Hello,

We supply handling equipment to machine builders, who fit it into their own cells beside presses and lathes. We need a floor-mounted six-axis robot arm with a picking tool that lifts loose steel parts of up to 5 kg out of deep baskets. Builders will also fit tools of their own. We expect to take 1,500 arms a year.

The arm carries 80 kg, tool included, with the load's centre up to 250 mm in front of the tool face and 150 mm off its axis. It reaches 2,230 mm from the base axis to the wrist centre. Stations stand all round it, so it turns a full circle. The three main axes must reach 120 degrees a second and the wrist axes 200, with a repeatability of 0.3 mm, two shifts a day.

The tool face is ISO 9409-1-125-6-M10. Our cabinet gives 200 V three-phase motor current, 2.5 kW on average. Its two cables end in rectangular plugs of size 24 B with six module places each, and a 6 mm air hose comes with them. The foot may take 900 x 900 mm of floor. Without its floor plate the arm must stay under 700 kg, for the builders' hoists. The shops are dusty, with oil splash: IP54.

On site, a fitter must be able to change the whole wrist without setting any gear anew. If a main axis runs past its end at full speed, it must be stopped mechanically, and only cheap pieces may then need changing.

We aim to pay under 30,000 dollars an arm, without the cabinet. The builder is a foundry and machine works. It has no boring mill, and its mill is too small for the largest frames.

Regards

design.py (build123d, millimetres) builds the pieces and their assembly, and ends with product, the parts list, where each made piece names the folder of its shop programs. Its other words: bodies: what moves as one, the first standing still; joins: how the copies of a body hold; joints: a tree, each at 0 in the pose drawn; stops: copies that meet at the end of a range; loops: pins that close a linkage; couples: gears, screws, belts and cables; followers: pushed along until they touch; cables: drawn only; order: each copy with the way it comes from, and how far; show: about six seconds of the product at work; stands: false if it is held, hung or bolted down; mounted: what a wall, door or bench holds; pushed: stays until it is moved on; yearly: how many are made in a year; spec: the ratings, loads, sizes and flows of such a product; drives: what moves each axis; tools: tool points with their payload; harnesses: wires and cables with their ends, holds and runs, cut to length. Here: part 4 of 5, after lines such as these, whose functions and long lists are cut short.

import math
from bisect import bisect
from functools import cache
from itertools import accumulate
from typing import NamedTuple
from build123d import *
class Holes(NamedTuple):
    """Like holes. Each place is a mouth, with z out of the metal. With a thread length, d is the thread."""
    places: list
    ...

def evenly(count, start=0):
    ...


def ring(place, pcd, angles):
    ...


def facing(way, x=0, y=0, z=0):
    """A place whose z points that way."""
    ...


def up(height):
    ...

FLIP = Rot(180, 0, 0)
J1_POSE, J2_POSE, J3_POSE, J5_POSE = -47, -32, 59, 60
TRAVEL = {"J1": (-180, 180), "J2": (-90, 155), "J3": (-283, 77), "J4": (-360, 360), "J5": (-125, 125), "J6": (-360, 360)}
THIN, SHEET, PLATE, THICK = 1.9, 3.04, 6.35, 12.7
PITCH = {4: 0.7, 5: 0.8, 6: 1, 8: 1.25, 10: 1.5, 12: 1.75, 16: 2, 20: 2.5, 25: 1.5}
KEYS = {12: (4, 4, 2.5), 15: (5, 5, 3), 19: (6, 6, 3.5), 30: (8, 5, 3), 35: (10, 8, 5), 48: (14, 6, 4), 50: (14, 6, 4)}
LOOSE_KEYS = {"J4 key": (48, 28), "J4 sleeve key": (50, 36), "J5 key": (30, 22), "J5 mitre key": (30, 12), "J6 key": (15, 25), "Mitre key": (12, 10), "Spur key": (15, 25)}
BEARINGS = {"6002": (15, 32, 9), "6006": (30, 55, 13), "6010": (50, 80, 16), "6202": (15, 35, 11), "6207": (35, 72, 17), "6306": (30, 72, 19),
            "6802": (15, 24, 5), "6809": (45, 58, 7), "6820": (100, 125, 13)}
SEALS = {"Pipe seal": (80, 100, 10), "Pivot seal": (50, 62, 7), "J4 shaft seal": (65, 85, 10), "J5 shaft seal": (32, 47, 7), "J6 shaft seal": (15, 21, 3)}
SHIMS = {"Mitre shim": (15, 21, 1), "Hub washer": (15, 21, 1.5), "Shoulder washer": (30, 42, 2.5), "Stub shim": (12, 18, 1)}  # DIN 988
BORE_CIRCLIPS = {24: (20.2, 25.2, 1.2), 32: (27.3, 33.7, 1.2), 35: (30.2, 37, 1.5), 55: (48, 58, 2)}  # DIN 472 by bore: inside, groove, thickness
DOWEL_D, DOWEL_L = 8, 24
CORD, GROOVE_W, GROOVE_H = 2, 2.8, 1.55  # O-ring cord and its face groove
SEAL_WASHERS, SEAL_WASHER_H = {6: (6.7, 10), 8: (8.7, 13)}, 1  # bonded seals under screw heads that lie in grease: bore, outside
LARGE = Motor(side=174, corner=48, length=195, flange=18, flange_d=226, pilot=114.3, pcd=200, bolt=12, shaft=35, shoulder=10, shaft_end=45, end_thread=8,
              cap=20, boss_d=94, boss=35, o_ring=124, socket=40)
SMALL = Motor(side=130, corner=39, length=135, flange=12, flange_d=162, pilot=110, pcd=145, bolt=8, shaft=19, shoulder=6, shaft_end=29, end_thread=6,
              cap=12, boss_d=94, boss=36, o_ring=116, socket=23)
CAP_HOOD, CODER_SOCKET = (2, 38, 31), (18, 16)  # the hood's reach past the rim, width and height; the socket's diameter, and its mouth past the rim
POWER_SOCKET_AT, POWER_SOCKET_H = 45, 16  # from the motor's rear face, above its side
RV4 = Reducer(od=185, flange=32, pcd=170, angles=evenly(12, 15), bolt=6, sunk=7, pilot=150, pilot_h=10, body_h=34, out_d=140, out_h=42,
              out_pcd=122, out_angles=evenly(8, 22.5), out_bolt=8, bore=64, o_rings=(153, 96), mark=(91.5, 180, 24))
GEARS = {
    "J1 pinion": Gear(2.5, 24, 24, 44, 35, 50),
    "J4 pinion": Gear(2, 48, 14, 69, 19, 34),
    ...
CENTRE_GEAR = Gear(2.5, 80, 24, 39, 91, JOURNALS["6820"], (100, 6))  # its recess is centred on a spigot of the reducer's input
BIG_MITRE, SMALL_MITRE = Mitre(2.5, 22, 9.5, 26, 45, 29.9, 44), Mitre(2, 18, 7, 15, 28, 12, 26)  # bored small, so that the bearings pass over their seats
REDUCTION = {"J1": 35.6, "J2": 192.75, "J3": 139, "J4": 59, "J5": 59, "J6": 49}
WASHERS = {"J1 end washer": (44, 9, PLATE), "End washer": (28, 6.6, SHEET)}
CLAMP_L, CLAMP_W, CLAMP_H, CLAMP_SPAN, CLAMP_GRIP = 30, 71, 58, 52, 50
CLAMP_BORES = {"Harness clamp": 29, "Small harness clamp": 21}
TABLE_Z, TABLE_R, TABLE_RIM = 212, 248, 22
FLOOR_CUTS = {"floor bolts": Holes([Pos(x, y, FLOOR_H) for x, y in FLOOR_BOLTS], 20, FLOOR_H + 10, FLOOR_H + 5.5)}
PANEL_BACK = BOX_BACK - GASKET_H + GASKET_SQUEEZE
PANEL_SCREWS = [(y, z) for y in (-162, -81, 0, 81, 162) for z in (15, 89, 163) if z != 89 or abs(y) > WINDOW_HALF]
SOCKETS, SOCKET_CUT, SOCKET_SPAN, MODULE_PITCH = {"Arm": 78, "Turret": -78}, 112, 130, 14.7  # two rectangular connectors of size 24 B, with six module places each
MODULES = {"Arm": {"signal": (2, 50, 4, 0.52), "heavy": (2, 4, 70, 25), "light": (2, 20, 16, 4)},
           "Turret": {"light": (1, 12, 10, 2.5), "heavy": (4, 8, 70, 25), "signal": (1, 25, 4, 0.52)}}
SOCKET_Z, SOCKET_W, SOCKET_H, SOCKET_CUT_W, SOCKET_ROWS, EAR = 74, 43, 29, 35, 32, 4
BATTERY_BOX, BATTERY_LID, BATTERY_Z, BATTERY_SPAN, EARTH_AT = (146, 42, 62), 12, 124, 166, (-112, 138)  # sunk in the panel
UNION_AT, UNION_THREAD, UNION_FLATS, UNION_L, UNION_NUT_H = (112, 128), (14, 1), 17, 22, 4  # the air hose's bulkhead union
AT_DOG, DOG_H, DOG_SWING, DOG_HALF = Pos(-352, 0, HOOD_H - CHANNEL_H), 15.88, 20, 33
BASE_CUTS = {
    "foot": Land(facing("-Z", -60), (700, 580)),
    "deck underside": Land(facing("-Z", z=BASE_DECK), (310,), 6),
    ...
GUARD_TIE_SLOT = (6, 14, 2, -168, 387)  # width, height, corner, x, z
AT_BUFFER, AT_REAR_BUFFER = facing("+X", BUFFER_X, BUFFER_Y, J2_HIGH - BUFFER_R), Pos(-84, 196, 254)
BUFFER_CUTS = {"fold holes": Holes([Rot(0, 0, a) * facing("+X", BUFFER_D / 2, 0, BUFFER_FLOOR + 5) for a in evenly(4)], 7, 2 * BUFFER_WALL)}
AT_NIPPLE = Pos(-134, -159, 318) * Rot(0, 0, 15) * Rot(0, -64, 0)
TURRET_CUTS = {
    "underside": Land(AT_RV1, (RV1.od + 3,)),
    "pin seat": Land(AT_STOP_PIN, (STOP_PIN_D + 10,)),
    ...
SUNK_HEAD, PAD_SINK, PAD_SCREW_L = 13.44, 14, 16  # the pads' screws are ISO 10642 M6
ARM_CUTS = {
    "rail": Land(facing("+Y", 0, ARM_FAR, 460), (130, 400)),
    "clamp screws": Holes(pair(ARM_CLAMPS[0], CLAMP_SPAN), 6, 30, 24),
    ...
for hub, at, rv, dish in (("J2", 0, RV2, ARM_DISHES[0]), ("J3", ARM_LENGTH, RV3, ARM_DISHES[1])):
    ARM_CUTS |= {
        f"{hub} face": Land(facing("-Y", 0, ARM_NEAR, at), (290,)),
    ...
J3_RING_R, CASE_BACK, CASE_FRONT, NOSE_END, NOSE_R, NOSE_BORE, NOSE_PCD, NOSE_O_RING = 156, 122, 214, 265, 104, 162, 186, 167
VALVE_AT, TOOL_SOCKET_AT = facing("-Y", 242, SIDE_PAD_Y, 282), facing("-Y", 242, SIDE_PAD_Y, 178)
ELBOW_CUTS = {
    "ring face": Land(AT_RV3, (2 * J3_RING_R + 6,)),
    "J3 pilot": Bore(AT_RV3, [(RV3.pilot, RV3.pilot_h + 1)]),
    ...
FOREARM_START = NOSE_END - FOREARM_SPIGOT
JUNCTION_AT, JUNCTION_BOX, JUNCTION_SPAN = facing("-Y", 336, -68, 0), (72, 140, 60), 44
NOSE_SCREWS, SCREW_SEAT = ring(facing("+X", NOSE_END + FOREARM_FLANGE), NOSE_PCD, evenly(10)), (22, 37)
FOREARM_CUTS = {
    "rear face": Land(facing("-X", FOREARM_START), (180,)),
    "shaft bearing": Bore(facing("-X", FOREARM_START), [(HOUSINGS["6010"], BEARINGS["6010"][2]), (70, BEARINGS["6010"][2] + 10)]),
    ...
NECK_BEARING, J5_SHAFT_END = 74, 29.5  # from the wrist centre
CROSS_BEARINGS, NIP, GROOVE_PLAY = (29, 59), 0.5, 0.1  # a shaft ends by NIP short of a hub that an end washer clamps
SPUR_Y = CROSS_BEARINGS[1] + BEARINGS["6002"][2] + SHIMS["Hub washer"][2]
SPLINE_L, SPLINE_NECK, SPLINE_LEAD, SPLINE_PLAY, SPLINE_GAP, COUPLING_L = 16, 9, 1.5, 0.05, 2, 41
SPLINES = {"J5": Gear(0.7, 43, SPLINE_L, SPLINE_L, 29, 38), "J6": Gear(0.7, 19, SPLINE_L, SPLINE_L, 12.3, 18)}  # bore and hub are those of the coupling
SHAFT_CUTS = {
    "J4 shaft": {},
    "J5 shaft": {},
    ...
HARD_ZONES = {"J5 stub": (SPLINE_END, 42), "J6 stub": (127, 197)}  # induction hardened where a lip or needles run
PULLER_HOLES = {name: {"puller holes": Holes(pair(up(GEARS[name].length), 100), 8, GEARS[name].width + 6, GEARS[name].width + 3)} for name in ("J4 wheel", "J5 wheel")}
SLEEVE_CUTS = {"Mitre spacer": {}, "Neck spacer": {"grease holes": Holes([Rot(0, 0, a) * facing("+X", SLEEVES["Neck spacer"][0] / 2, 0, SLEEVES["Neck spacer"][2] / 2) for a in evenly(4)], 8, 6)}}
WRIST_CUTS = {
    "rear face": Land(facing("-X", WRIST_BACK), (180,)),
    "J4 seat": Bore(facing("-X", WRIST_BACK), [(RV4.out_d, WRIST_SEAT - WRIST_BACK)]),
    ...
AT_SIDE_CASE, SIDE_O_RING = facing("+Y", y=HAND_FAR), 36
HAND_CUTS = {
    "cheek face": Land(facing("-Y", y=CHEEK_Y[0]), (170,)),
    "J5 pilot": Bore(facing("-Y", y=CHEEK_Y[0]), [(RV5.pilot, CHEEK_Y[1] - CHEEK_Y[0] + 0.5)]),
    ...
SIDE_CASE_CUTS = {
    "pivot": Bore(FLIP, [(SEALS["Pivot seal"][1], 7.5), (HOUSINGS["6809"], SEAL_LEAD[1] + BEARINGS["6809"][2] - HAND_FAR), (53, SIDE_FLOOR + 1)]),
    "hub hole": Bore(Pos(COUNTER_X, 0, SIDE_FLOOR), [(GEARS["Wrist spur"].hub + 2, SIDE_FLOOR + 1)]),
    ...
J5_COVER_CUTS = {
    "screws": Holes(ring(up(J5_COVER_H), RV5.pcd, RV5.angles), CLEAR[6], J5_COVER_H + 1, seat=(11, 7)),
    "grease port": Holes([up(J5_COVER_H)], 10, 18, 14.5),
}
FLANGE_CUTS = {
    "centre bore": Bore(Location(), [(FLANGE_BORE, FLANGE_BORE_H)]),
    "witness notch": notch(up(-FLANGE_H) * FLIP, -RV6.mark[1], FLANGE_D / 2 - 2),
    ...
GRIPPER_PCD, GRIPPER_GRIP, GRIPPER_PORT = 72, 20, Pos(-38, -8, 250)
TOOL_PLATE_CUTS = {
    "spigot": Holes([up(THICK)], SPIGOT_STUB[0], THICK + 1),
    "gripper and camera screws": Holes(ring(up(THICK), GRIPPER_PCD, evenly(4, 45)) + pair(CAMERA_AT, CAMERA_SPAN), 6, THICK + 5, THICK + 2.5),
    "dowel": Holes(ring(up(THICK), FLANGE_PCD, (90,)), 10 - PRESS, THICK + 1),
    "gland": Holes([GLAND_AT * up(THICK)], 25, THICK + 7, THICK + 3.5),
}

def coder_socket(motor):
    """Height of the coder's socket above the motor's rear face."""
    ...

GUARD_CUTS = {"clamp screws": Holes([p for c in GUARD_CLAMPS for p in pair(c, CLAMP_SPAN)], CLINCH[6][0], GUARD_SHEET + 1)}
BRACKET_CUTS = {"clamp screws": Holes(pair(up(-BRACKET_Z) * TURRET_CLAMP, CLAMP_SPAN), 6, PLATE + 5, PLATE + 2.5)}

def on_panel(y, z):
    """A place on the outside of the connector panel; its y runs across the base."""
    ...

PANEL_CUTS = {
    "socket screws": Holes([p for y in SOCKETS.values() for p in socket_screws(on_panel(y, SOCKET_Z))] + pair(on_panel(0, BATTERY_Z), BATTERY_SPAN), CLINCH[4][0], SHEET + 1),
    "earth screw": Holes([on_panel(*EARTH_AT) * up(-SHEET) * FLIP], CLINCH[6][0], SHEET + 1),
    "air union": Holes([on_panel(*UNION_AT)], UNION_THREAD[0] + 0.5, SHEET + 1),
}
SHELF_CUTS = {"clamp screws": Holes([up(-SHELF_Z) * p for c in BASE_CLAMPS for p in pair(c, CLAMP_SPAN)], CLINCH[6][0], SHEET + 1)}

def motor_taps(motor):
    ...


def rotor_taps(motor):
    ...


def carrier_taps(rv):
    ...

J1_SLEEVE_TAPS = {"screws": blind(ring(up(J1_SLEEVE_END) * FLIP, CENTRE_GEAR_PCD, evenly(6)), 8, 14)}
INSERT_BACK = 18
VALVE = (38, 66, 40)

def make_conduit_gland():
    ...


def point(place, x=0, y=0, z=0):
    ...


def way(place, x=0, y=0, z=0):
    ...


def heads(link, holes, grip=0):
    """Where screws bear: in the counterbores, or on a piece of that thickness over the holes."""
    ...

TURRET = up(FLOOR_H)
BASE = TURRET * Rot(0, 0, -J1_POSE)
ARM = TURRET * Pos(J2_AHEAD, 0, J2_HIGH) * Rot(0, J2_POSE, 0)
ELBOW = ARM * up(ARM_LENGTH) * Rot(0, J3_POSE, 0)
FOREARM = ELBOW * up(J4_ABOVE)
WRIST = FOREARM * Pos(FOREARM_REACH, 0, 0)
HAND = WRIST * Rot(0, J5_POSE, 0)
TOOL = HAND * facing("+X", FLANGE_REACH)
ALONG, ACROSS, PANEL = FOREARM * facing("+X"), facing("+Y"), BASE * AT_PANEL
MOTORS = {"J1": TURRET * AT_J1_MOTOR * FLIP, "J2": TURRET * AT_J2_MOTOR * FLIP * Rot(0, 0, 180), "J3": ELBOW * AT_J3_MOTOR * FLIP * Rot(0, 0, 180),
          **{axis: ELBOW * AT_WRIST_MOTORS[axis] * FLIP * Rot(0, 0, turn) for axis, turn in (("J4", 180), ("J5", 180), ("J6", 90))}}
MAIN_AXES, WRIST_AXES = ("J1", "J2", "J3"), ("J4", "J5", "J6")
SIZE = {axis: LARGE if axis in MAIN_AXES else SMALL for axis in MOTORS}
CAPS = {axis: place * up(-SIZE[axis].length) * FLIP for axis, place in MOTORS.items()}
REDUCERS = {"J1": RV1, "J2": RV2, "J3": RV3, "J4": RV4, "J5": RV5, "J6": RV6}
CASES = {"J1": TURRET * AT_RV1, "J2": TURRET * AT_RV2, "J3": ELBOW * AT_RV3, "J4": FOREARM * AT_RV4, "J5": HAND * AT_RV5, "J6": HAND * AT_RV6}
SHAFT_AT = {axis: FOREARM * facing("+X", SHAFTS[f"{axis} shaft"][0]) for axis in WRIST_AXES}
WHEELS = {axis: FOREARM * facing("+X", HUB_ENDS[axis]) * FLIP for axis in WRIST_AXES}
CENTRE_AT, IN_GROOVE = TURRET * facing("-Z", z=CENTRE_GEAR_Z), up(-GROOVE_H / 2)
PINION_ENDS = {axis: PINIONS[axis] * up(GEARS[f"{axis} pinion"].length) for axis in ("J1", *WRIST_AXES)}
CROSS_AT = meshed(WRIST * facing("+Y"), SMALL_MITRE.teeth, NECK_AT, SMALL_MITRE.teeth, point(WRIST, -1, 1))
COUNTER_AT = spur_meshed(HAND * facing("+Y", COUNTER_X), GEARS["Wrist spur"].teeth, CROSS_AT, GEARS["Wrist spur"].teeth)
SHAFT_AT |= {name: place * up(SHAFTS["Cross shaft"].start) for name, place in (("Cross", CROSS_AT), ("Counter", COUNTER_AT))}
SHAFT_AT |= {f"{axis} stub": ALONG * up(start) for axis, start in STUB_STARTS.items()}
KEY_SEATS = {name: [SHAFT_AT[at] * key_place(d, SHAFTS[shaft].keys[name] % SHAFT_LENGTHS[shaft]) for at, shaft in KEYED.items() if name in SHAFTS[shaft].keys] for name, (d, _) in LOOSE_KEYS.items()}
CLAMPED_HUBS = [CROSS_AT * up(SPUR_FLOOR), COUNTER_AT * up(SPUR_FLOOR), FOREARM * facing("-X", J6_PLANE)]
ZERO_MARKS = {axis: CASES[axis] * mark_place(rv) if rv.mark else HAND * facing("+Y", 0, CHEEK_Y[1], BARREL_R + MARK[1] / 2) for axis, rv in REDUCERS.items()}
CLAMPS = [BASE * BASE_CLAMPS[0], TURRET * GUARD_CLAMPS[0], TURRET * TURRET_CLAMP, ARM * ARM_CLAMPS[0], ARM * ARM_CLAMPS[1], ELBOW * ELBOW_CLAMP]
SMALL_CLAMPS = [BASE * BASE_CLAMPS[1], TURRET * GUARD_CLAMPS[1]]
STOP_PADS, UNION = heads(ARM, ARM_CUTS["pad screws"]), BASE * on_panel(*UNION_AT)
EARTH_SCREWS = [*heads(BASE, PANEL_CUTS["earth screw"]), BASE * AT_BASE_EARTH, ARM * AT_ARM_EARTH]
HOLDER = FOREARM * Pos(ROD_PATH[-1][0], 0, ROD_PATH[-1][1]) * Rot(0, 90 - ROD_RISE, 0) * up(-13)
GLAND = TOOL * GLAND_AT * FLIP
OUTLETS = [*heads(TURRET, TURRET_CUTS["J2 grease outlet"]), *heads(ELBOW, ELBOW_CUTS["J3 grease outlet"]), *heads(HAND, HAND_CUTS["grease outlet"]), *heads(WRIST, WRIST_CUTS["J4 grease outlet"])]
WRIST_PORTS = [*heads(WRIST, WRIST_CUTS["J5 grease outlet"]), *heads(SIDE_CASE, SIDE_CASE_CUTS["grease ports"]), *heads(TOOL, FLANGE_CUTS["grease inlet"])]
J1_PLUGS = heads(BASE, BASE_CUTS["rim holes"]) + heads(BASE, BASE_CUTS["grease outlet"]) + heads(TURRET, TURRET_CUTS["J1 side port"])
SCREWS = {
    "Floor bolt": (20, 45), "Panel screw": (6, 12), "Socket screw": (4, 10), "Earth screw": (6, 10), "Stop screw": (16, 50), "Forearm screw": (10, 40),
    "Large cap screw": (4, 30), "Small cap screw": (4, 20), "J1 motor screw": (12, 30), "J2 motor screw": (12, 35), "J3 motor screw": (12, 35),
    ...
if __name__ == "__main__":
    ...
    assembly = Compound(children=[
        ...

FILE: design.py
        GLAND * make_conduit_gland(),  # Conduit gland-1
    ])


# ================================================================ product
def copies(name, last=1, first=1):
    return [f"{name}-{k}" for k in range(first, last + 1)]


def one(*names):
    return [f"{name}-1" for name in names]


def threads(cuts):
    return [{"male": False, "d": h.d, "pitch": PITCH[h.d], "from": p.position, "to": point(p, z=-h.thread)} for h in cuts.values() if isinstance(h, Holes) and h.thread for p in h.places]


def motor_name(axis, part):
    return f"Main motor {part}-{axis[1]}" if axis in MAIN_AXES else f"Wrist motor {part}-{WRIST_AXES.index(axis) + 1}"


def cap_names(axis):
    size, k = ("Large", MAIN_AXES.index(axis) + 1) if axis in MAIN_AXES else ("Small", WRIST_AXES.index(axis) + 1)
    return [f"{size} coder cap-{k}"], copies(f"{size} cap screw", 4 * k, 4 * k - 3)


def motor_fixed(axis):
    return [motor_name(axis, part) for part in ("stator", "brake", "encoder", "O-ring")] + sum(cap_names(axis), [])


def motor_screws(axis):
    return copies(f"{axis} motor screw", 4) if axis in MAIN_AXES else copies("Wrist motor screw", 4 * WRIST_AXES.index(axis) + 4, 4 * WRIST_AXES.index(axis) + 1)


def end_washer_name(axis):
    return "J1 end washer-1" if axis == "J1" else f"End washer-{WRIST_AXES.index(axis) + 1}"


def case_screws(axis):
    return copies(f"{axis} case screw", len(REDUCERS[axis].angles))


def carrier_screws(axis):
    return copies(f"{axis} carrier screw", len(REDUCERS[axis].out_angles))


def seal_washers(axis):
    return copies(f"{axis} seal washer", len(REDUCERS[axis].out_angles))


def case_side(axis):
    return one(f"{axis} reducer case", f"{axis} case O-ring") + case_screws(axis)


def carrier_side(axis):
    return one(f"{axis} reducer carrier", f"{axis} carrier O-ring") + carrier_screws(axis) + (seal_washers(axis) if axis in ("J4", "J5") else [])


def small_parts(k):
    """What the cross shaft (1), the counter shaft (2) and the J6 shaft (3) each carry."""
    return [f"Mitre shim-{k}", f"Hub washer-{k}", f"End washer-{k + 6}", f"Hub screw-{k}"]


CLAMP_NAMES = copies("Harness clamp", len(CLAMPS)) + copies("Small harness clamp", len(SMALL_CLAMPS))


def clamp_set(*numbers):
    return [name for k in numbers for name in (CLAMP_NAMES[k - 1], *copies("Clamp screw", 2 * k, 2 * k - 1))]


YELLOW, DARK, BLACK, RED = "#f2cb05 paint", "#34383a paint", "#161616 paint", "#c62a22 plastic"
IRON, ALLOY, GEAR_STEEL, SHEET_STEEL, TOUGH_STEEL = "ductile iron", "aluminium A356", "case-hardening steel 16MnCr5", "steel DC01", "structural steel S355"
MADE = {
    "Floor plate": ("mild steel S235", DARK, FLOOR_CUTS), "Base": (IRON, DARK, BASE_CUTS), "Turret": (IRON, YELLOW, TURRET_CUTS), "Lower arm": (IRON, YELLOW, ARM_CUTS),
    "Elbow housing": (ALLOY, YELLOW, ELBOW_CUTS), "Forearm": (ALLOY, YELLOW, FOREARM_CUTS), "Wrist body": (IRON, YELLOW, WRIST_CUTS),
    "Tilting housing": (IRON, YELLOW, HAND_CUTS), "Side gear case": ("aluminium 6061-T6", YELLOW, SIDE_CASE_CUTS),
    "Wrist cover": ("aluminium 6061-T6", YELLOW, J5_COVER_CUTS), "Tool flange": ("steel C45", "blackened steel", FLANGE_CUTS),
    **{name: (GEAR_STEEL, "steel", PULLER_HOLES.get(name, {})) for name in (*GEARS, "Centre gear")},
    **{name: ("steel C45" if name in HARD_ZONES else "alloy steel 42CrMo4", "steel", cuts) for name, cuts in SHAFT_CUTS.items()},
    **{name: ("steel C45", "steel", cuts) for name, cuts in SLEEVE_CUTS.items()},
    "Cable pipe": ("steel C45", "blackened steel", {}), "Stop pin": ("alloy steel 42CrMo4", YELLOW, {}), "Tool spigot": ("steel C45", "blackened steel", {}),
    **{name: ("rubber NBR", "black rubber", {}) for name in ("Side gasket", "Panel gasket")}, "Zero mark": ("aluminium 5052-H32", "aluminium", {}),
    "Stop dog": (TOUGH_STEEL, DARK, {}), "Stop bush": ("steel C45", "blackened steel", {}), "Seal sleeve": ("bearing steel 100Cr6", "steel", {}),
    "Large coder cap": ("PBT-GF30", RED, {}), "Small coder cap": ("PBT-GF30", RED, {}),
    **{name: ("mild steel S235", "blackened steel", {}) for name in WASHERS},
    "Cable guard": (TOUGH_STEEL, YELLOW, GUARD_CUTS), "Clamp bracket": ("mild steel S235", YELLOW, BRACKET_CUTS), "Harness cover": (SHEET_STEEL, YELLOW, {}),
    "Connector panel": (SHEET_STEEL, DARK, PANEL_CUTS), "Clamp shelf": (SHEET_STEEL, DARK, SHELF_CUTS), "Side cover": (SHEET_STEEL, YELLOW, {}),
    "Tool plate": ("aluminium 6061-T6", BLACK, TOOL_PLATE_CUTS), "Conduit rod": (TOUGH_STEEL, YELLOW, {}),
    "J2 buffer": ("mild steel S235", "blackened steel", BUFFER_CUTS), "Stop pad": (TOUGH_STEEL, "blackened steel", {}),
    **{f"{axis} coupling": ("alloy steel 42CrMo4", "steel", {}) for axis in SPLINES},
}
PIECES = {name: {"folder": name.lower().replace(" ", "_"), "material": material, "finish": finish, "threads": threads(cuts)} for name, (material, finish, cuts) in MADE.items()}
PIECES |= {name: {"bought": f"ISO4762 M{d}x{length}", "finish": "blackened steel"} for name, (d, length) in SCREWS.items()}
for kind, motor, rating, grams in (("Main", LARGE, "5.5 kW 41 A 30 N m (100 peak) 4500 rpm", (18300, 6000, 1700, 300)), ("Wrist", SMALL, "2 kW 13 A 8 N m (24 peak) 4000 rpm", (5600, 1900, 1200, 300))):
    unit = f"AC servo motor 200 V {rating} with 90 V spring-applied brake and sealed absolute encoder, IP65"  # the red caps only guard the encoders
    for part, mass, finish, taps in zip(("stator", "rotor", "brake", "encoder"), grams, (BLACK, "steel", "zinc steel", "black plastic"), (motor_taps(motor), rotor_taps(motor), {}, {})):
        PIECES[f"{kind} motor {part}"] = {"bought": unit, "grams": mass, "finish": finish, "material": "steel", "threads": threads(taps)}
O_RINGS = {"Main motor O-ring": LARGE.o_ring, "Wrist motor O-ring": SMALL.o_ring, "Nose O-ring": NOSE_O_RING, "Side O-ring": SIDE_O_RING}
for axis, kind, rated, grams in (("J1", "hollow", 3140, (31900, 42000, 4100)), ("J2", "two-stage", 4900, (11800, 38700, 560)), ("J3", "two-stage", 3720, (10400, 30900, 560)),
                                 ("J4", "hollow", 560, (3000, 4500, 1470)), ("J5", "compact", 490, (2900, 2500, 500)), ("J6", "compact", 270, (1020, 1800, 140))):
    unit, rv = f"{kind} cycloidal reducer {REDUCTION[axis]}:1, {rated} N m, with angular-contact main bearings and rim seal", REDUCERS[axis]
    for part, mass, finish, taps in zip(("case", "carrier", "input"), grams, ("blackened steel", "steel", "steel"), ({}, carrier_taps(rv), J1_SLEEVE_TAPS if axis == "J1" else {})):
        PIECES[f"{axis} reducer {part}"] = {"bought": unit, "grams": mass, "finish": finish, "material": "steel", "threads": threads(taps)}
    O_RINGS |= {f"{axis} case O-ring": rv.o_rings[0], f"{axis} carrier O-ring": rv.o_rings[1]}
PIECES |= {name: {"bought": f"ORING {bore}x{CORD}", "material": "rubber NBR", "finish": "black rubber"} for name, bore in O_RINGS.items()}
for name, number in (("Centre", "6820"), ("Forearm", "6010"), ("Neck", "6306"), ("J5", "6006"), ("J6", "6202"), ("Cross", "6002"), ("Pivot", "6809"), ("Stub", "6207"), ("Tail", "6802")):
    label = f"BEARING {number}" if number in ("6002", "6802") else "deep-groove ball bearing {}-2RS, {} x {} x {}".format(number, *BEARINGS[number])
    PIECES |= {f"{name} bearing {side}": {"bought": label, "material": "steel", "finish": "steel"} for side in ("inner", "outer")}
for name, (d, length) in LOOSE_KEYS.items():
    PIECES[name] = {"bought": f"parallel key DIN 6885 A {KEYS[d][0]}x{KEYS[d][1]}x{length}", "material": "steel", "finish": "steel"}
for name, d in (("Tail", 24), ("Bore", 32), ("J6", 35), ("J5", 55)):
    PIECES[f"{name} circlip"] = {"bought": f"circlip DIN 472 {d}x{BORE_CIRCLIPS[d][2]}", "material": "spring steel", "finish": "blackened steel", "flexible": True}
for name, sizes in SHIMS.items():  # a mitre shim's thickness is picked to set its gear's backlash
    PIECES[name] = {"bought": "shim ring DIN 988 {}x{}x{}".format(*sizes), "material": "steel", "finish": "steel"}
for name, sizes in SEALS.items():
    PIECES[name] = {"bought": "radial shaft seal {}x{}x{}".format(*sizes), "material": "rubber NBR", "finish": "black rubber"}
for name, d in (("J4", 8), ("J5", 8), ("Side", 6)):
    PIECES[f"{name} seal washer"] = {"bought": "bonded seal washer {} x {} x {}".format(*SEAL_WASHERS[d], SEAL_WASHER_H), "material": "steel", "finish": "zinc steel"}
for name, modules, grams in (("Arm", "two 2-pole 70 A modules, a 20-pole 16 A double module and two 25-pole signal modules", (190, 170)),
                             ("Turret", "four 2-pole 70 A modules, a 12-pole 10 A module and a 25-pole signal module", (190, 190))):
    unit = f"heavy-duty bulkhead connector, size 24 B, IP65, with coding pins, an earthed frame, {modules}"  # its modules have wire seals at the back
    PIECES[f"{name} socket"] = {"bought": unit, "material": "aluminium", "finish": "grey paint", "grams": grams[0]}
    PIECES[f"{name} socket insert"] = {"bought": unit, "material": "PC", "finish": "grey plastic", "grams": grams[1]}
PIECES |= {
    "Socket nut": {"bought": "CLINCH M4"}, "Panel nut": {"bought": "CLINCH M6"}, "Guard nut": {"bought": "CLINCH M6"},
    **{f"{axis} mitre gear": {"bought": f"carburised stock mitre gear, module {gear.module}, {gear.teeth} teeth, bore ground to {gear.bore}, with keyway", "material": "steel", "finish": "steel"}
       for axis, gear in (("J5", BIG_MITRE), ("J6", SMALL_MITRE))},
    "J6 needle bearing": {"bought": "drawn-cup needle bearing HK1512", "material": "steel", "finish": "steel"},
    "Grease plug": {"bought": "ISO4026 M10x8", "finish": "blackened steel"}, "Hub plug": {"bought": "ISO4026 M20x10", "finish": "blackened steel"},
    "Forearm plug": {"bought": "ISO4026 M12x12", "finish": "blackened steel"}, "Rod set screw": {"bought": "ISO4026 M10x10", "finish": "blackened steel"},
    "J1 plug": {"bought": "ISO4026 M12x12", "finish": "blackened steel"},
    "Tool dowel": {"bought": f"ISO2338 10x{DOWEL_L}"}, "J5 dowel": {"bought": f"coiled spring pin ISO 8750 {DOWEL_D}x{DOWEL_L}", "material": "steel", "finish": "steel"},
    **{name: {"bought": f"block clamp DIN 3015 group 5 with elastomer insert, bore {bore}", "material": "PP", "finish": "black plastic", "grams": 70} for name, bore in CLAMP_BORES.items()},
    "Pad screw": {"bought": f"ISO10642 M6x{PAD_SCREW_L}", "finish": "blackened steel"},
    "Grease nipple": {"bought": "grease nipple DIN 71412 A M10", "material": "steel", "finish": "blackened steel",
                      "threads": [{"male": True, "d": 10, "pitch": PITCH[10], "from": [0, 0, 0], "to": [0, 0, -7]}]},
    **{name: {"bought": label, "material": "brass", "finish": "chrome", "threads": [{"male": end < 0, "d": UNION_THREAD[0], "pitch": UNION_THREAD[1], "from": [0, 0, 0], "to": [0, 0, end]}]}
       for name, label, end in (("Air union", "push-in bulkhead union for 6 hose, M14x1", -UNION_L), ("Union nut", "thin lock nut M14x1", UNION_NUT_H))},
    "Battery box": {"bought": "battery case with four alkaline D cells, 6 V, a 0.5 A resettable fuse and a pair of leads for each of six encoders", "material": "ABS", "finish": "black plastic", "grams": 750},
    "Valve block": {"bought": "solenoid valve block 24 V 2 W with push-in fittings", "material": "aluminium", "finish": "aluminium", "grams": 450},
    "Tool socket": {"bought": "tool signal socket in surface housing, 24 V", "material": "aluminium", "finish": "grey paint", "grams": 140},
    "Junction box": {"bought": "sensor junction box 24 V, IP67", "material": "PC", "finish": "#d5dde0 plastic", "grams": 350},
    "Conduit holder": {"bought": "twin clip for 14 rod and 32 conduit", "material": "PA6", "finish": "black plastic", "grams": 25},
    "Conduit gland": {"bought": "conduit fitting M25 for 32 conduit", "material": "PA6", "finish": "black plastic", "grams": 40,
                      "threads": [{"male": True, "d": 25, "pitch": PITCH[25], "from": [0, 0, 0], "to": [0, 0, -11]}]},
    "Gripper": {"bought": "air-switched magnetic gripper on a stem, 1000 N", "material": "aluminium", "finish": BLACK, "grams": 3600},
    "Camera": {"bought": "machine-vision camera with lens, 24 V 3 W", "material": "aluminium", "finish": BLACK, "grams": 250},
}

BODIES = {
    "base": one("Floor plate", "Base", "Cable pipe", "Connector panel") + carrier_side("J1"),
    "turret": one("Turret", "Centre bearing outer", "Pipe seal", "Stop pin", "Cable guard", "Clamp bracket") + case_side("J1") + case_side("J2")
    + motor_fixed("J1") + motor_fixed("J2") + motor_screws("J1") + motor_screws("J2") + clamp_set(2, 3, 8) + copies("Zero mark", 2)
    + copies("Grease plug", 2) + copies("J2 buffer", 2) + copies("Buffer screw", 2) + copies("Guard screw", 4) + copies("Guard nut", 4) + copies("Bracket screw", 2)
    + ["Grease plug-6", "J1 plug-6", "Grease nipple-1"],
    "stop dog": ["Stop dog-1"],
    "lower arm": one("Lower arm", "Harness cover") + carrier_side("J2") + carrier_side("J3") + copies("Hub plug", 2) + copies("Cover screw", 4) + clamp_set(4, 5)
    + copies("Stop pad", 3) + copies("Pad screw", 3) + ["Earth screw-3"],
    "forearm": one("Elbow housing", "Forearm", "Forearm bearing outer", "J4 shaft seal", "Forearm plug", "Valve block", "Tool socket", "Junction box", "Conduit rod", "Rod set screw", "Conduit holder")
    + case_side("J3") + case_side("J4") + [name for axis in ("J3", *WRIST_AXES) for name in motor_fixed(axis) + motor_screws(axis)] + clamp_set(6)
    + copies("Forearm screw", 10) + copies("Grease plug", 4, 3) + copies("Valve screw", 2) + copies("Tool socket screw", 2) + copies("Junction box screw", 2)
    + copies("End washer", 6, 4) + copies("Retainer screw", 3) + copies("Zero mark", 4, 3) + ["Nose O-ring-1", "Grease plug-7"],
    "wrist": one("Wrist body", "Neck bearing outer", "Stub bearing outer", "Neck spacer", "Bore circlip", "Seal sleeve", "Pivot bearing inner") + carrier_side("J4") + carrier_side("J5")
    + copies("Cross bearing outer", 2) + copies("J5 dowel", 3) + copies("Grease plug", 10, 9),
    "hand": one("Tilting housing", "Side gear case", "Side cover", "Side gasket", "Side O-ring", "Wrist cover", "Pivot bearing outer", "Pivot seal") + case_side("J5") + case_side("J6")
    + copies("Cross bearing outer", 4, 3) + copies("Side case screw", 4) + copies("Side cover screw", 8) + copies("Side seal washer", 4)
    + copies("J5 dowel", 5, 4) + copies("J5 sunk screw", 6) + copies("Zero mark", 6, 5) + ["Grease plug-5", "Grease plug-8"] + copies("Grease plug", 12, 11),
    "flange": one("Tool flange", "Tool plate", "Tool spigot", "Tool dowel", "Gripper", "Camera", "Conduit gland") + carrier_side("J6")
    + copies("Tool screw", 6) + copies("Gripper screw", 4) + copies("Camera screw", 2) + ["Grease plug-13"],
    **{f"{axis} rotor": [motor_name(axis, "rotor"), f"{axis} end screw-1"] + ([f"{axis} pinion-1", end_washer_name(axis)] if axis in PINION_ENDS else [f"{axis} reducer input-1"]) for axis in MOTORS},
    "centre gear": one("Centre gear", "J1 reducer input", "Centre bearing inner") + copies("Centre gear screw", 6),
    "J4 shaft": one("J4 shaft", "J4 wheel", "J4 reducer input", "Forearm bearing inner", "J5 bearing outer", "J5 circlip", "J5 shaft seal", "J4 key", "J4 sleeve key"),
    "J5 shaft": one("J5 shaft", "J5 wheel", "J5 coupling", "J5 bearing inner", "Shoulder washer", "J5 key", "J6 bearing outer", "J6 circlip"),
    "J6 shaft": one("J6 shaft", "J6 wheel", "J6 coupling", "J6 bearing inner", "J6 key") + small_parts(3),
    "J5 stub": one("J5 stub", "J5 mitre gear", "Mitre spacer", "Neck bearing inner", "Stub bearing inner", "Tail bearing outer", "Tail circlip", "J6 shaft seal", "J5 mitre key") + copies("J6 needle bearing", 2),
    "J6 stub": one("J6 stub", "J6 mitre gear", "Tail bearing inner", "Stub shim") + ["Mitre key-3"],
    "cross spur": ["Wrist spur-1"],
    "J5 input": ["J5 reducer input-1", "J5 mitre gear-2"],
    **{name: [f"Cross shaft-{k}", f"Spur key-{k}", f"Mitre key-{k}", f"J6 mitre gear-{k + 1}", *copies("Cross bearing inner", 2 * k, 2 * k - 1), *small_parts(k)] for k, name in ((1, "cross shaft"), (2, "counter shaft"))},
    "J6 input": ["J6 reducer input-1", "J6 mitre gear-4"],
}
BODIES["counter shaft"].append("Wrist spur-2")
PRESSED = [
    ("Cable pipe-1", "Base-1"), ("Centre bearing inner-1", "Centre gear-1"), ("Pipe seal-1", "Turret-1"), ("Stop pin-1", "Turret-1"), ("Seal sleeve-1", "Wrist body-1"),
    ("Forearm bearing inner-1", "J4 shaft-1"), ("J4 wheel-1", "J4 shaft-1"), ("J4 shaft seal-1", "Forearm-1"), ("J5 shaft seal-1", "J4 reducer input-1"),
    ("Neck bearing inner-1", "J5 stub-1"), ("Stub bearing inner-1", "J5 stub-1"), ("J6 shaft seal-1", "J5 stub-1"), ("Tail bearing inner-1", "J6 stub-1"),
    ("J5 bearing inner-1", "J5 shaft-1"), ("J5 wheel-1", "J5 shaft-1"), ("J6 bearing inner-1", "J6 shaft-1"),
    ("Pivot bearing outer-1", "Side gear case-1"), ("Pivot seal-1", "Side gear case-1"), ("Tool dowel-1", "Tool plate-1"), ("Tool spigot-1", "Tool plate-1"),
    ("J5 mitre gear-1", "J5 stub-1"), ("J5 mitre gear-2", "J5 reducer input-1"), ("J6 mitre gear-1", "J6 stub-1"), ("J6 mitre gear-4", "J6 reducer input-1"),
    *[(nut, "Connector panel-1") for nut in copies("Socket nut", 10) + ["Panel nut-5"]], *[(nut, "Clamp shelf-1") for nut in copies("Panel nut", 4)], *[(nut, "Cable guard-1") for nut in copies("Guard nut", 4)],
    *[(pin, piece) for pin in copies("J5 dowel", 3) for piece in one("Wrist body", "J5 reducer carrier")],
    *[(pin, piece) for pin in copies("J5 dowel", 5, 4) for piece in one("Tilting housing", "J5 reducer case")],
    *[fit for k in (1, 2) for fit in ((f"J6 needle bearing-{k}", "J5 stub-1"), (f"J6 mitre gear-{k + 1}", f"Cross shaft-{k}"))],
    *[(f"Cross bearing inner-{k}", f"Cross shaft-{(k + 1) // 2}") for k in (1, 2, 3, 4)],
]
# Retaining compound keeps each coupling on its long shaft when the wrist is drawn off; the spline carries the torque
GLUED = [*[(f"{axis} coupling-1", f"{axis} shaft-1") for axis in SPLINES],
         *[(f"Zero mark-{axis[1]}", f"{axis} reducer case-1" if rv.mark else "Tilting housing-1") for axis, rv in REDUCERS.items()]]
POSE = {"J1": J1_POSE, "J2": J2_POSE, "J3": J3_POSE, "J4": 0, "J5": J5_POSE, "J6": 0}


def hinge(name, on, place, moves=None):
    joint = {"name": name, "type": "hinge", "on": on, "moves": moves or name, "at": place.position, "axis": way(place, z=1)}
    return joint | ({"range": [end - POSE[name] for end in TRAVEL[name]]} if name in TRAVEL else {}) | ({"after": {axis: 0 for axis in TRAVEL if axis != name}} if name in WRIST_AXES else {})


JOINTS = [
    hinge("J1", "base", TURRET * up(TABLE_Z - 30), "turret"), hinge("J2", "turret", CASES["J2"] * up(20), "lower arm"), hinge("J3", "lower arm", CASES["J3"] * up(20), "forearm"),
    hinge("J4", "forearm", CASES["J4"] * up(14), "wrist"), hinge("J5", "wrist", CASES["J5"] * up(18), "hand"), hinge("J6", "hand", CASES["J6"] * up(10), "flange"),
    *[hinge(f"{axis} rotor", "turret" if axis in ("J1", "J2") else "forearm", MOTORS[axis]) for axis in MOTORS],
    hinge("centre gear", "turret", CENTRE_AT), hinge("J4 shaft", "forearm", FOREARM * facing("+X", FOREARM_START)),
    hinge("J5 shaft", "forearm", WHEELS["J5"] * up(12) * FLIP), hinge("J6 shaft", "forearm", WHEELS["J6"] * up(12) * FLIP),
    hinge("J5 stub", "wrist", WRIST * facing("+X", -NECK_BEARING)), hinge("J6 stub", "wrist", WRIST * facing("+X", -50)),
    hinge("J5 input", "hand", CASES["J5"] * up(18)), hinge("cross shaft", "wrist", CROSS_AT * up(CROSS_BEARINGS[0])), hinge("cross spur", "hand", CROSS_AT * up(SPUR_Y + 16)),
    hinge("counter shaft", "hand", COUNTER_AT * up(CROSS_BEARINGS[0])), hinge("J6 input", "hand", CASES["J6"] * up(10)),
    hinge("stop dog", "base", BASE * AT_DOG * up(DOG_H / 2)) | {"range": [-DOG_SWING, DOG_SWING]},
]
# Two splines and a key close the wrist's differential: the J5 and J6 motors turn with J4 too, and the J6 motor with J5.
LOOPS = [{"between": [f"{axis} stub", f"{axis} shaft"], "at": point(SHAFT_AT[f"{axis} stub"], x=spline.module * spline.teeth / 2, z=SPLINE_L / 2), "axis": way(ALONG, z=1)} for axis, spline in SPLINES.items()]
LOOPS.append({"between": ["cross shaft", "cross spur"], "at": point(KEY_SEATS["Spur key"][0], z=3), "axis": way(KEY_SEATS["Spur key"][0], y=1)})
SPUR_STAGE = {"J1": CENTRE_GEAR.teeth / GEARS["J1 pinion"].teeth, **{axis: GEARS[f"{axis} wheel"].teeth / GEARS[f"{axis} pinion"].teeth for axis in WRIST_AXES}}


def reduced(follows, axis, sign):
    return {"follows": follows, "drive": axis, "ratio": sign * REDUCTION[axis], "between": [f"{axis} reducer input-1", f"{axis} reducer carrier-1"], "unit": True}


def geared(follows, drive, ratio, *between):
    return {"follows": follows, "drive": drive, "ratio": ratio, "between": between}

COUPLES = [
    reduced("centre gear", "J1", -1), geared("J1 rotor", "centre gear", -SPUR_STAGE["J1"], "J1 pinion-1", "Centre gear-1"),
    reduced("J2 rotor", "J2", 1), reduced("J3 rotor", "J3", -1),
    reduced("J4 shaft", "J4", -1), reduced("J5 input", "J5", -1), reduced("J6 input", "J6", -1),
    # The mitre gears run 1:1; the figure is the J5 input's turn against the wrist body
    geared("J5 stub", "J5", REDUCTION["J5"] - 1, "J5 mitre gear-1", "J5 mitre gear-2"),
    geared("counter shaft", "J6 input", -1, "J6 mitre gear-3", "J6 mitre gear-4"),
    geared("cross spur", "counter shaft", -1, "Wrist spur-1", "Wrist spur-2"),
    geared("J6 stub", "cross shaft", 1, "J6 mitre gear-1", "J6 mitre gear-2"),
    *[geared(f"{axis} rotor", f"{axis} shaft", -SPUR_STAGE[axis], f"{axis} pinion-1", f"{axis} wheel-1") for axis in WRIST_AXES],
]
# At the joint: motor torque x ratio x 0.8, and no more than the reducer bears. N m rated, N m peak, degrees a second.
RATINGS = {"J1": (2850, 7800, 170), "J2": (4620, 12000, 140), "J3": (3330, 9300, 160), "J4": (560, 1400, 230), "J5": (490, 1200, 230), "J6": (270, 670, 350)}
DRIVES = [{"joint": axis, "by": [motor_name(axis, "stator"), motor_name(axis, "rotor")], "rated": rated, "peak": peak, "speed": speed, "brake": True}
          | ({"with": "J4"} if axis in ("J5", "J6") else {}) for axis, (rated, peak, speed) in RATINGS.items()]


# ---------------------------------------------------------------- order of assembly
def put(names, place, travel):
    """A step that comes down the z of place, or up it if travel is negative."""
    return {"put": [names] if isinstance(names, str) else names, "from": way(place, z=math.copysign(1, travel)), "travel": abs(travel)}


def from_beside(names, places, centre, lift):
    """Screws that are brought in from beside the axis through centre, and then go down their holes."""
    return [{"put": [name], "path": [way(place, z=lift), (place.position - point(centre, z=Plane(centre).to_local_coords(place.position).Z)).normalized() * 220]} for name, place in zip(names, places)]


def group(name, first, *steps):
    return {"group": name, "steps": [{"put": [first] if isinstance(first, str) else first}, *steps]}


def bearing(name, k=1):
    return [f"{name} bearing inner-{k}", f"{name} bearing outer-{k}"]


def reducer_group(axis, *steps):
    return group(f"{axis} reducer", [f"{axis} reducer {part}-1" for part in ("case", "carrier", "input") if part != "input" or axis in PINION_ENDS],
                 put(f"{axis} case O-ring-1", CASES[axis], -80), put(f"{axis} carrier O-ring-1", CASES[axis], 40), *steps)


def motor_steps(axis):
    at, (cap, cap_bolts) = MOTORS[axis], cap_names(axis)
    # The J2 and J3 reducers come with a loose input gear, which is screwed to the motor on the bench
    pinion = [put(f"{axis} pinion-1", at, 50), put(end_washer_name(axis), at, 20)] if axis in PINION_ENDS else [put(f"{axis} reducer input-1", at, 50)]
    pinion.append(put(f"{axis} end screw-1", at, 70))
    return [group(f"{axis} motor", [motor_name(axis, part) for part in ("stator", "rotor", "brake", "encoder")], put(cap, at, -70), put(cap_bolts, at, -50), put(motor_name(axis, "O-ring"), at, 60), *pinion),
            put(f"@{axis} motor", at, -140), put(motor_screws(axis), at, -230)]


def clamp_steps(k):
    at = (CLAMPS + SMALL_CLAMPS)[k - 1]
    return [put(CLAMP_NAMES[k - 1], at, 30), put(clamp_set(k)[1:], at, 70)]


def key_step(name, k=1):
    return put(f"{name}-{k}", KEY_SEATS[name][k - 1], 10)


def hub_steps(k):
    return [put(f"End washer-{k + 6}", CLAMPED_HUBS[k - 1], 20), put(f"Hub screw-{k}", CLAMPED_HUBS[k - 1], 35)]


def cross_group(name, k, at):
    return group(name, f"Cross shaft-{k}", put(bearing("Cross", 2 * k - 1), at, -30), put(bearing("Cross", 2 * k), at, 50), put(f"Mitre shim-{k}", at, -20), put(f"Hub washer-{k}", at, 45),
                 key_step("Mitre key", k), key_step("Spur key", k))


ORDER = [
    # The J1 reducer, the turret and the base are joined in a turn-over stand, where their screws lie on top
    reducer_group("J1", put("Centre gear-1", TURRET, 30), put(copies("Centre gear screw", 6), TURRET, 50), put(bearing("Centre"), TURRET, 30),
                  put("Turret-1", TURRET, 130), put(case_screws("J1"), TURRET, -80), put("Stop pin-1", TURRET, -120)),
    group("foot", "Base-1", put("Cable pipe-1", TURRET, 50), put(copies("J1 plug", 4), TURRET, 25), put("J1 plug-5", J1_PLUGS[4], 70),
          put("@J1 reducer", TURRET, 220), put(carrier_screws("J1"), TURRET, -160)),
    {"put": ["Floor plate-1"]}, put("@foot", TURRET, 30), *from_beside(copies("Floor bolt", 8), heads(BASE, BASE_CUTS["floor bolts"]), BASE, 60),
    put("Stop dog-1", PANEL, 180), put("Stop bush-1", TURRET, 40), put("Stop screw-1", TURRET, 70),
    put("Pipe seal-1", TURRET, 30), put(copies("Grease plug", 2), TURRET, 30), put("J1 plug-6", J1_PLUGS[5], 30), put("Grease nipple-1", AT_NIPPLE, 30),
    *motor_steps("J1"),
    reducer_group("J2"), put("@J2 reducer", ACROSS, 120), put(case_screws("J2"), ACROSS, 70), *motor_steps("J2"),
    put("J2 buffer-1", AT_BUFFER, 180), put("Buffer screw-1", AT_BUFFER, 220),
    put("Clamp bracket-1", TURRET, 30), put(copies("Bracket screw", 2), TURRET, 30), put("J2 buffer-2", TURRET, 40), put("Buffer screw-2", TURRET, 100),
    group("arm", "Lower arm-1", *[put(f"{name}-{k + 1}", seat, 90) for k, seat in enumerate(STOP_PADS) for name in ("Stop pad", "Pad screw")]),
    put("@arm", ACROSS, 80), put(carrier_screws("J2"), ACROSS, 110),
    reducer_group("J3", put("Elbow housing-1", ACROSS, -200), put(case_screws("J3"), ACROSS, 70)),
    put("@J3 reducer", ACROSS, -60), put(carrier_screws("J3"), ACROSS, 110), *motor_steps("J3"),
    put(copies("Hub plug", 2), ACROSS, 80), put(copies("Grease plug", 4, 3), ACROSS, -30),
    group("outer shaft", "J4 shaft-1", put(bearing("Forearm"), ALONG, -60), key_step("J4 key"), key_step("J4 sleeve key")),
    cross_group("cross shaft", 1, CROSS_AT),
    group("wrist", "Wrist body-1", put("Seal sleeve-1", ACROSS, 30), put(copies("J5 dowel", 3), ACROSS, -30), put("@cross shaft", ACROSS, 95), put("Bore circlip-1", ACROSS, 45), put("J6 mitre gear-2", ACROSS, -95),
          put("Grease plug-10", WRIST_PORTS[0], 20)),
    reducer_group("J4", put("J5 shaft seal-1", ALONG, 20)),
    group("inner stub", "J6 stub-1", put(bearing("Tail"), ALONG, -40)),
    group("wrist unit", "J5 stub-1", put("J6 shaft seal-1", ALONG, 90), put("J6 needle bearing-2", ALONG, 90), put("J6 needle bearing-1", ALONG, 45),
          put(bearing("Stub"), ALONG, -90), put(bearing("Neck"), ALONG, 100), put("Mitre spacer-1", ALONG, 80), key_step("J5 mitre key"), put("J5 mitre gear-1", ALONG, 50),
          put("@inner stub", ALONG, -220), put("Tail circlip-1", ALONG, -40), put("Stub shim-1", ALONG, 40),
          {"put": ["Mitre key-3"], "path": [way(KEY_SEATS["Mitre key"][2], z=4), way(ALONG, z=40)]}, put("J6 mitre gear-1", ALONG, 40),
          put("@wrist", ALONG, 190), put("Neck spacer-1", ALONG, -100), put("@J4 reducer", ALONG, -80), put(seal_washers("J4"), ALONG, -100), put(carrier_screws("J4"), ALONG, -160)),
    *[group(f"{axis} drive shaft", f"{axis} shaft-1", put(f"{axis} coupling-1", ALONG, 40)) for axis in SPLINES],
    # The bearings and the J5 wheel are pressed on against the front ends of their shafts, which are still open
    group("forearm", "Forearm-1", put("J4 shaft seal-1", ALONG, 90), put("@outer shaft", ALONG, -560), put(copies("End washer", 6, 4), ALONG, -60), put(copies("Retainer screw", 3), ALONG, -70),
          put("J4 wheel-1", ALONG, -50), put("@J5 drive shaft", ALONG, 640), put("Shoulder washer-1", ALONG, -100), put(bearing("J5"), ALONG, -100), put("J5 circlip-1", ALONG, -50),
          {"put": ["J5 key-1"], "path": [way(KEY_SEATS["J5 key"][0], z=5), way(ALONG, z=-80)]}, put("J5 wheel-1", ALONG, -80),
          put("@J6 drive shaft", ALONG, 700), put("Mitre shim-3", ALONG, -55), put(bearing("J6"), ALONG, -55), put("J6 circlip-1", ALONG, -40),
          put("Hub washer-3", ALONG, -40), {"put": ["J6 key-1"], "path": [way(KEY_SEATS["J6 key"][0], z=5), way(ALONG, z=-40)]}, put("J6 wheel-1", ALONG, -40), *hub_steps(3),
          put("Forearm plug-1", FOREARM * FOREARM_CUTS["grease port"].places[0], 30)),
    put("Nose O-ring-1", ALONG, 10), put("@forearm", ALONG, 150), *from_beside(copies("Forearm screw", 10), [FOREARM * place for place in NOSE_SCREWS], ALONG, 90),
    put("@wrist unit", ALONG, 110), *from_beside(case_screws("J4"), ring(CASES["J4"], RV4.pcd, RV4.angles), ALONG, 60),
    *[step for axis in WRIST_AXES for step in motor_steps(axis)],
    cross_group("counter shaft", 2, COUNTER_AT),
    group("hand", "Tilting housing-1", put(copies("J5 dowel", 5, 4), ACROSS, -30), {"put": ["J6 mitre gear-3"], "path": [way(HAND, y=-8), way(HAND, x=80)]}, put("@counter shaft", ACROSS, 70)),
    put("@hand", ACROSS, -170),
    reducer_group("J5", put("J5 mitre gear-2", ACROSS, 30)), put("@J5 reducer", ACROSS, -70), put(seal_washers("J5"), ACROSS, -30), put(carrier_screws("J5"), ACROSS, -80),
    put(copies("J5 sunk screw", 6), ACROSS, -50), put("Wrist cover-1", ACROSS, -30), put(case_screws("J5"), ACROSS, -70), put("Grease plug-5", ACROSS, -20),
    group("side case", "Side gear case-1", put(bearing("Pivot"), ACROSS, -35), put("Pivot seal-1", ACROSS, -20), put("Side O-ring-1", ACROSS, -10),
          put("Grease plug-11", WRIST_PORTS[1], 20), put("Grease plug-12", WRIST_PORTS[2], 20)),
    put("@side case", ACROSS, 50), put(copies("Side seal washer", 4), ACROSS, 40), put(copies("Side case screw", 4), ACROSS, 65),
    put("Wrist spur-1", ACROSS, 55), put("Wrist spur-2", ACROSS, 55), *hub_steps(1), *hub_steps(2),
    put("Side gasket-1", ACROSS, 10), put("Side cover-1", ACROSS, 20), put(copies("Side cover screw", 8), ACROSS, 20),
    reducer_group("J6", put("J6 mitre gear-4", TOOL, -30)), put("@J6 reducer", TOOL, 50), put(case_screws("J6"), TOOL, 40),
    put("Tool flange-1", TOOL, 20), put(carrier_screws("J6"), TOOL, 40), put("Grease plug-13", TOOL, 30),
    *[put(plug, place, 20) for plug, place in zip(copies("Grease plug", 9, 6), OUTLETS)],
    group("guard", "Cable guard-1", put(copies("Guard nut", 4), ACROSS, -10)),
    put("@guard", TURRET, 280), put(copies("Guard screw", 4), TURRET, 30), *clamp_steps(2), *clamp_steps(8),
    *clamp_steps(3), *clamp_steps(4), *clamp_steps(5),
    put(one("Valve block", "Tool socket", "Junction box"), ACROSS, -70), put(copies("Valve screw", 2) + copies("Tool socket screw", 2) + copies("Junction box screw", 2), ACROSS, -80),
    put("Panel gasket-1", PANEL, 20), *clamp_steps(6), put("Earth screw-3", ACROSS, 30), put("Earth screw-2", PANEL, 100),
    # The harnesses now hang out of the base's window. Their contacts, earth ring, hose and two clamps are fitted on the loose panel, 140 in front of it.
    # It is shut last, and their slack goes into the hollow of the base
    group("panel", "Connector panel-1", put("Clamp shelf-1", PANEL, -20), put(copies("Socket nut", 10), PANEL, -110), put(copies("Panel nut", 4), BASE, -40), put("Panel nut-5", PANEL, 10),
          *[put(one(f"{name} socket", f"{name} socket insert"), PANEL, 30) for name in SOCKETS], put("Battery box-1", PANEL, 100), put(copies("Socket screw", 10), PANEL, 50),
          put("Air union-1", PANEL, 40), put("Union nut-1", PANEL, -40), put("Earth screw-1", PANEL, -30), *clamp_steps(1), *clamp_steps(7)),
    put("@panel", PANEL, 140), put(copies("Panel screw", len(PANEL_SCREWS)), PANEL, 30),
    put("Harness cover-1", ACROSS, 70), put(copies("Cover screw", 4), ACROSS, 70),
    *[put(f"Zero mark-{axis[1]}", place if REDUCERS[axis].mark else HAND, 60) for axis, place in ZERO_MARKS.items()],
    put("Conduit rod-1", FOREARM, 40), put("Rod set screw-1", ALONG, 20), put("Conduit holder-1", HOLDER, 40),
    group("tool", "Tool plate-1", put(one("Tool dowel", "Tool spigot"), TOOL, -20), put("Conduit gland-1", TOOL, -20), put(one("Gripper", "Camera"), TOOL, 20), put(copies("Camera screw", 2), TOOL, 320),
          *from_beside(copies("Gripper screw", 4), ring(TOOL, GRIPPER_PCD, evenly(4, 45)), TOOL, 110)),
    put("@tool", TOOL, 60), put(copies("Tool screw", 6), TOOL, 40),
]

# ---------------------------------------------------------------- wiring
# The cabinet is left out, with its breaker and the fuses of each rail. The rails come in at the two connectors of the base:
#   200 V three-phase from the six-axis amplifier, a channel for each motor: J1 to J3 41 A at their rated 30 N m (136 A peak), J4 to J6 13 A at 8 N m (40 A peak).
#   Each motor's earth core goes on to the cabinet's earth bar, as does each connector's frame. One frame earths the panel, the other the base and its pipe.
#   A branch of J3's earth core earths the lower arm; turret and elbow are earthed through the bare seats of their motors.
#   90 V, 0.4 A from the amplifier's brake output to each brake, through the motor's power plug. Without it the springs set the brakes.
#   5 V, 0.3 A and a screened serial line from the amplifier to each encoder. 6 V from the battery case keeps their counts, by a pair of wires to each.
#   24 V, 1 A and the tool's signals from the robot I/O to the tool socket and the junction box, which feeds the valve and the camera. Air at 5 bar to the valve.
# The two stop channels lie in the cabinet: either opens the contactors before the amplifier and drops the brake output.
def laid(place, *points):
    return [point(place, *p) for p in points]


def wire_end(copy, by, place, **more):
    return {"on": copy, "by": by, "at": place.position, "out": way(place, z=1), **more}


def clamped(*numbers):
    return {f"c{k}": {"by": CLAMP_NAMES[k - 1], "at": point(at, z=CLAMP_H / 2), "along": way(at, x=1)} for k in numbers for at in [(CLAMPS + SMALL_CLAMPS)[k - 1]]}


# J1 twists the harnesses by 180 degrees over the 0.42 m that lie along its axis: 430 degrees a metre. So the motors' phases are loose fine-stranded cores in a sleeve,
# which bear 750 degrees a metre or more, and the rest are cables no thicker than 4.5 mm, which bear 445.
POWER_CORES = {"J1": (10, 41), "J2": (10, 41), "J3": (16, 41), **{axis: (2.5, 13) for axis in WRIST_AXES}}  # mm2, amps; the J3 cores lie among twelve loaded ones
EARTH_CORE = 10
DATA_CABLE, SUPPLY_CABLE, BATTERY_CABLE = "4x0.14 screened twisted-pair robot cable", "2x0.5 PTFE robot cable", "2x0.14 robot cable"
CORE_COLOURS = ("brown", "white", "green", "yellow", "grey", "pink")


def core(net, start, end, size, colour, amps):
    return [net, start, end, f"{size} mm2 {colour} PTFE flex 600 V", amps]


def thin_cable(kind, start, first, end, pin, nets, amps):
    """Its cores take the pins from first on at the start, and from pin on at the end."""
    return {"kind": kind, "from": start, "to": end, "cores": [[net, str(first + k), str(pin + k), colour, amps] for k, (net, colour) in enumerate(zip(nets, CORE_COLOURS))]}


def sleeved(colour, *runs):
    return [{"via": via, "cover": f"{colour} sleeve"} for via in runs]


def socket_ends(name):
    """The groups of modules in one connector of the base, and its frame's earth terminal."""
    def end(across, amps, size):
        return wire_end(f"{name} socket-1", "heavy-duty", BASE * on_panel(SOCKETS[name] + across, SOCKET_Z) * up(-INSERT_BACK) * FLIP,
                        drawn=f"{name} socket insert-1", amps=amps, mm2=size, keyed="coding pins", after="Earth screw-1")

    groups, filled = MODULES[name].items(), list(accumulate(places for places, *_ in MODULES[name].values()))
    return {kind: end(MODULE_PITCH * (last - (places + filled[-1]) / 2), amps, size) for (kind, (places, _, amps, size)), last in zip(groups, filled)} | {
        "frame": end(math.copysign(SOCKET_CUT / 2 - 5, SOCKETS[name]), 70, EARTH_CORE)}


def motor_harness(name, exits):
    """From one connector of the base to its motors. exits: the ways the leads leave each motor's angled power plug and coder plug."""
    y = SOCKETS[name]
    ends = socket_ends(name) | {"battery": wire_end("Battery box-1", "lead", BASE * facing("+X", PANEL_BACK - SHEET + BATTERY_BOX[2], y - math.copysign(20, y), BATTERY_Z - 12), after="Earth screw-1")}
    wires, cables, free = [], [], dict.fromkeys(MODULES[name], 1)

    def contacts(kind, count):
        free[kind] += count
        return kind, free[kind] - count

    for n, (axis, leaves) in enumerate(exits.items()):
        motor, coder = SIZE[axis], f"{axis} coder"
        size, amps = POWER_CORES[axis]
        ends[axis] = wire_end(motor_name(axis, "stator"), f"M{motor.socket} 6", MOTORS[axis] * facing("+X", motor.side / 2 + POWER_SOCKET_H, 0, POWER_SOCKET_AT - motor.length), exit=leaves[0], keyed="length and tag")
        ends[coder] = wire_end(motor_name(axis, "encoder"), "M17 8", CAPS[axis] * facing("+X", motor.side / 2 + CODER_SOCKET[1], 0, coder_socket(motor)), exit=leaves[1], keyed="length and tag")
        phases = [(f"{axis} U", "brown", amps), (f"{axis} V", "black", amps), (f"{axis} W", "grey", amps), ("PE", "green-yellow", 0)]
        power, first = contacts("heavy" if axis in MAIN_AXES else "light", len(phases))
        wires += [core(net, f"{power}.{first + k}", f"{axis}.{k + 1}", size, colour, load) for k, (net, colour, load) in enumerate(phases)]
        cables += [thin_cable(SUPPLY_CABLE, *contacts("light", 2), axis, 5, [f"{axis} BK+", f"{axis} BK-"], 0.4),
                   thin_cable(SUPPLY_CABLE, *contacts("signal", 2), coder, 1, ["+5V", "0V"], 0.3),
                   thin_cable(DATA_CABLE, *contacts("signal", 4), coder, 3, [f"{axis} {net}" for net in ("REQ+", "REQ-", "SD+", "SD-")], 0.02),
                   thin_cable(BATTERY_CABLE, "battery", 2 * n + 1, coder, 7, ["+6V", "0VB"], 0.02)]
    return {"name": f"{name} harness", "after": "Clamp screw-12", "ends": ends, "wires": wires, "cables": cables}


def earth_ring(k, out):
    return {"on": f"Earth screw-{k}", "by": "ring M6", "at": EARTH_SCREWS[k - 1].position, "out": out, "row": way(EARTH_SCREWS[k - 1], z=1)}


def earth_core(start, end, size=EARTH_CORE):
    return core("PE", start, end, size, "green-yellow", 0)


TURRET_HARNESS = motor_harness("Turret", {"J1": [way(TURRET, y=1)] * 2, "J2": [way(TURRET, z=-1)] * 2})
TURRET_HARNESS["ends"]["earth"] = earth_ring(1, way(BASE, z=-1))
TURRET_HARNESS["wires"].append(earth_core("frame.1", "earth.1"))
TURRET_HARNESS["holds"] = clamped(7, 8)
# The runs from c7 and c1 lie in a bow under the deck, with the 140 mm that the panel needs to come out
TURRET_HARNESS["runs"] = [
    ["heavy", 100, "c7"], ["light", 120, "c7"], ["signal", 105, "c7"], ["battery", 80, "c7"], ["earth", 125, *laid(BASE, (-365, -120, 106), (-335, -135, 92)), "frame"],
    {"via": ["c7", 775, *laid(BASE, (-190, -116, 60), (-115, -155, 38), (-45, -148, 22), (-12, -85, 28), (-3, -30, 78)), *laid(TURRET, (12, -12, 170), (15, -8, 300), (18, -5, 390)), "c8"], "cover": "grey sleeve"},
    *sleeved("black", ["c8", 255, *laid(TURRET, (70, -10, 548), (130, -35, 515)), "J1"],
             ["c8", 235, *laid(TURRET, (55, -8, 552), (105, -40, 564)), "J1 coder"],
             ["c8", 540, *laid(TURRET, (80, 0, 548), (138, -12, 496), (146, -45, 440), (132, -90, 400), (140, -130, 355), (168, -180, 340)), "J2"],
             ["c8", 600, *laid(TURRET, (72, -8, 536), (120, -18, 490), (130, -50, 432), (112, -110, 390), (120, -195, 340), (165, -255, 345)), "J2 coder"]),
]
ARM_HARNESS = motor_harness("Arm", {"J3": [way(ELBOW, z=-1)] * 2, "J4": [way(ELBOW, x=1), way(ELBOW, 0.6, 0, 0.8)], "J5": [way(ELBOW, x=1), way(ELBOW, 0.6, 0, -0.8)], "J6": [way(ELBOW, y=-1)] * 2})
ARM_HARNESS["ends"] |= {"tool": wire_end("Tool socket-1", "lead", ELBOW * TOOL_SOCKET_AT * facing("-Y", 0, -22, 23)), "air": wire_end("Valve block-1", "fitting", ELBOW * VALVE_AT * up(VALVE[2])),
                        "box": wire_end("Junction box-1", "lead", FOREARM * JUNCTION_AT * facing("-Y", 0, -48.5, 30)), "air inlet": wire_end("Air union-1", "fitting", UNION * up(-UNION_L) * FLIP, after="Earth screw-1"),
                        "base earth": earth_ring(2, way(BASE, z=1)), "arm earth": earth_ring(3, way(ARM, -0.5, 0, 0.87)),
                        "splice": {"by": "splice", "at": point(ARM, 0, 266, 700), "along": way(ARM, 0, -0.28, 0.96), "body": "lower arm"}}
ARM_HARNESS["wires"][3:4] = [earth_core(start, end, POWER_CORES["J3"][0]) for start, end in (("heavy.4", "splice.1"), ("splice.1", "J3.4"), ("splice.1", "arm earth.1"))]
ARM_HARNESS["wires"].append(earth_core("frame.1", "base earth.1"))
ARM_HARNESS["cables"] += [
    thin_cable(SUPPLY_CABLE, "signal", 26, "tool", 1, ["+24V", "GND"], 0.5), thin_cable("6x0.14 robot cable", "signal", 28, "tool", 3, ["RO1", "RO2", "RO3", "RI1", "RI2", "RI3"], 0.1),
    thin_cable("4x0.14 robot cable", "signal", 34, "box", 1, ["+24V", "GND", "RO4", "RO5"], 0.5), thin_cable(DATA_CABLE, "signal", 38, "box", 5, ["TX+", "TX-", "RX+", "RX-"], 0.02),
    {"kind": "black PU hose 6x4", "d": 6, "from": "air inlet", "to": "air"}]
ARM_HARNESS["holds"] = clamped(1, 2, 3, 4, 5, 6) | {
    "wing": {"tie": "Cable guard-1", "at": point(TURRET, -195, -28, GUARD_TIE_SLOT[-1]), "along": way(TURRET, z=-1)},
    "fork": {"at": point(ELBOW, 160, -160, -35), "along": way(ELBOW, -0.55, -0.83)},
    "wrist fork": {"at": point(ELBOW, 116, -215, 80), "along": way(ELBOW, z=1)},
}
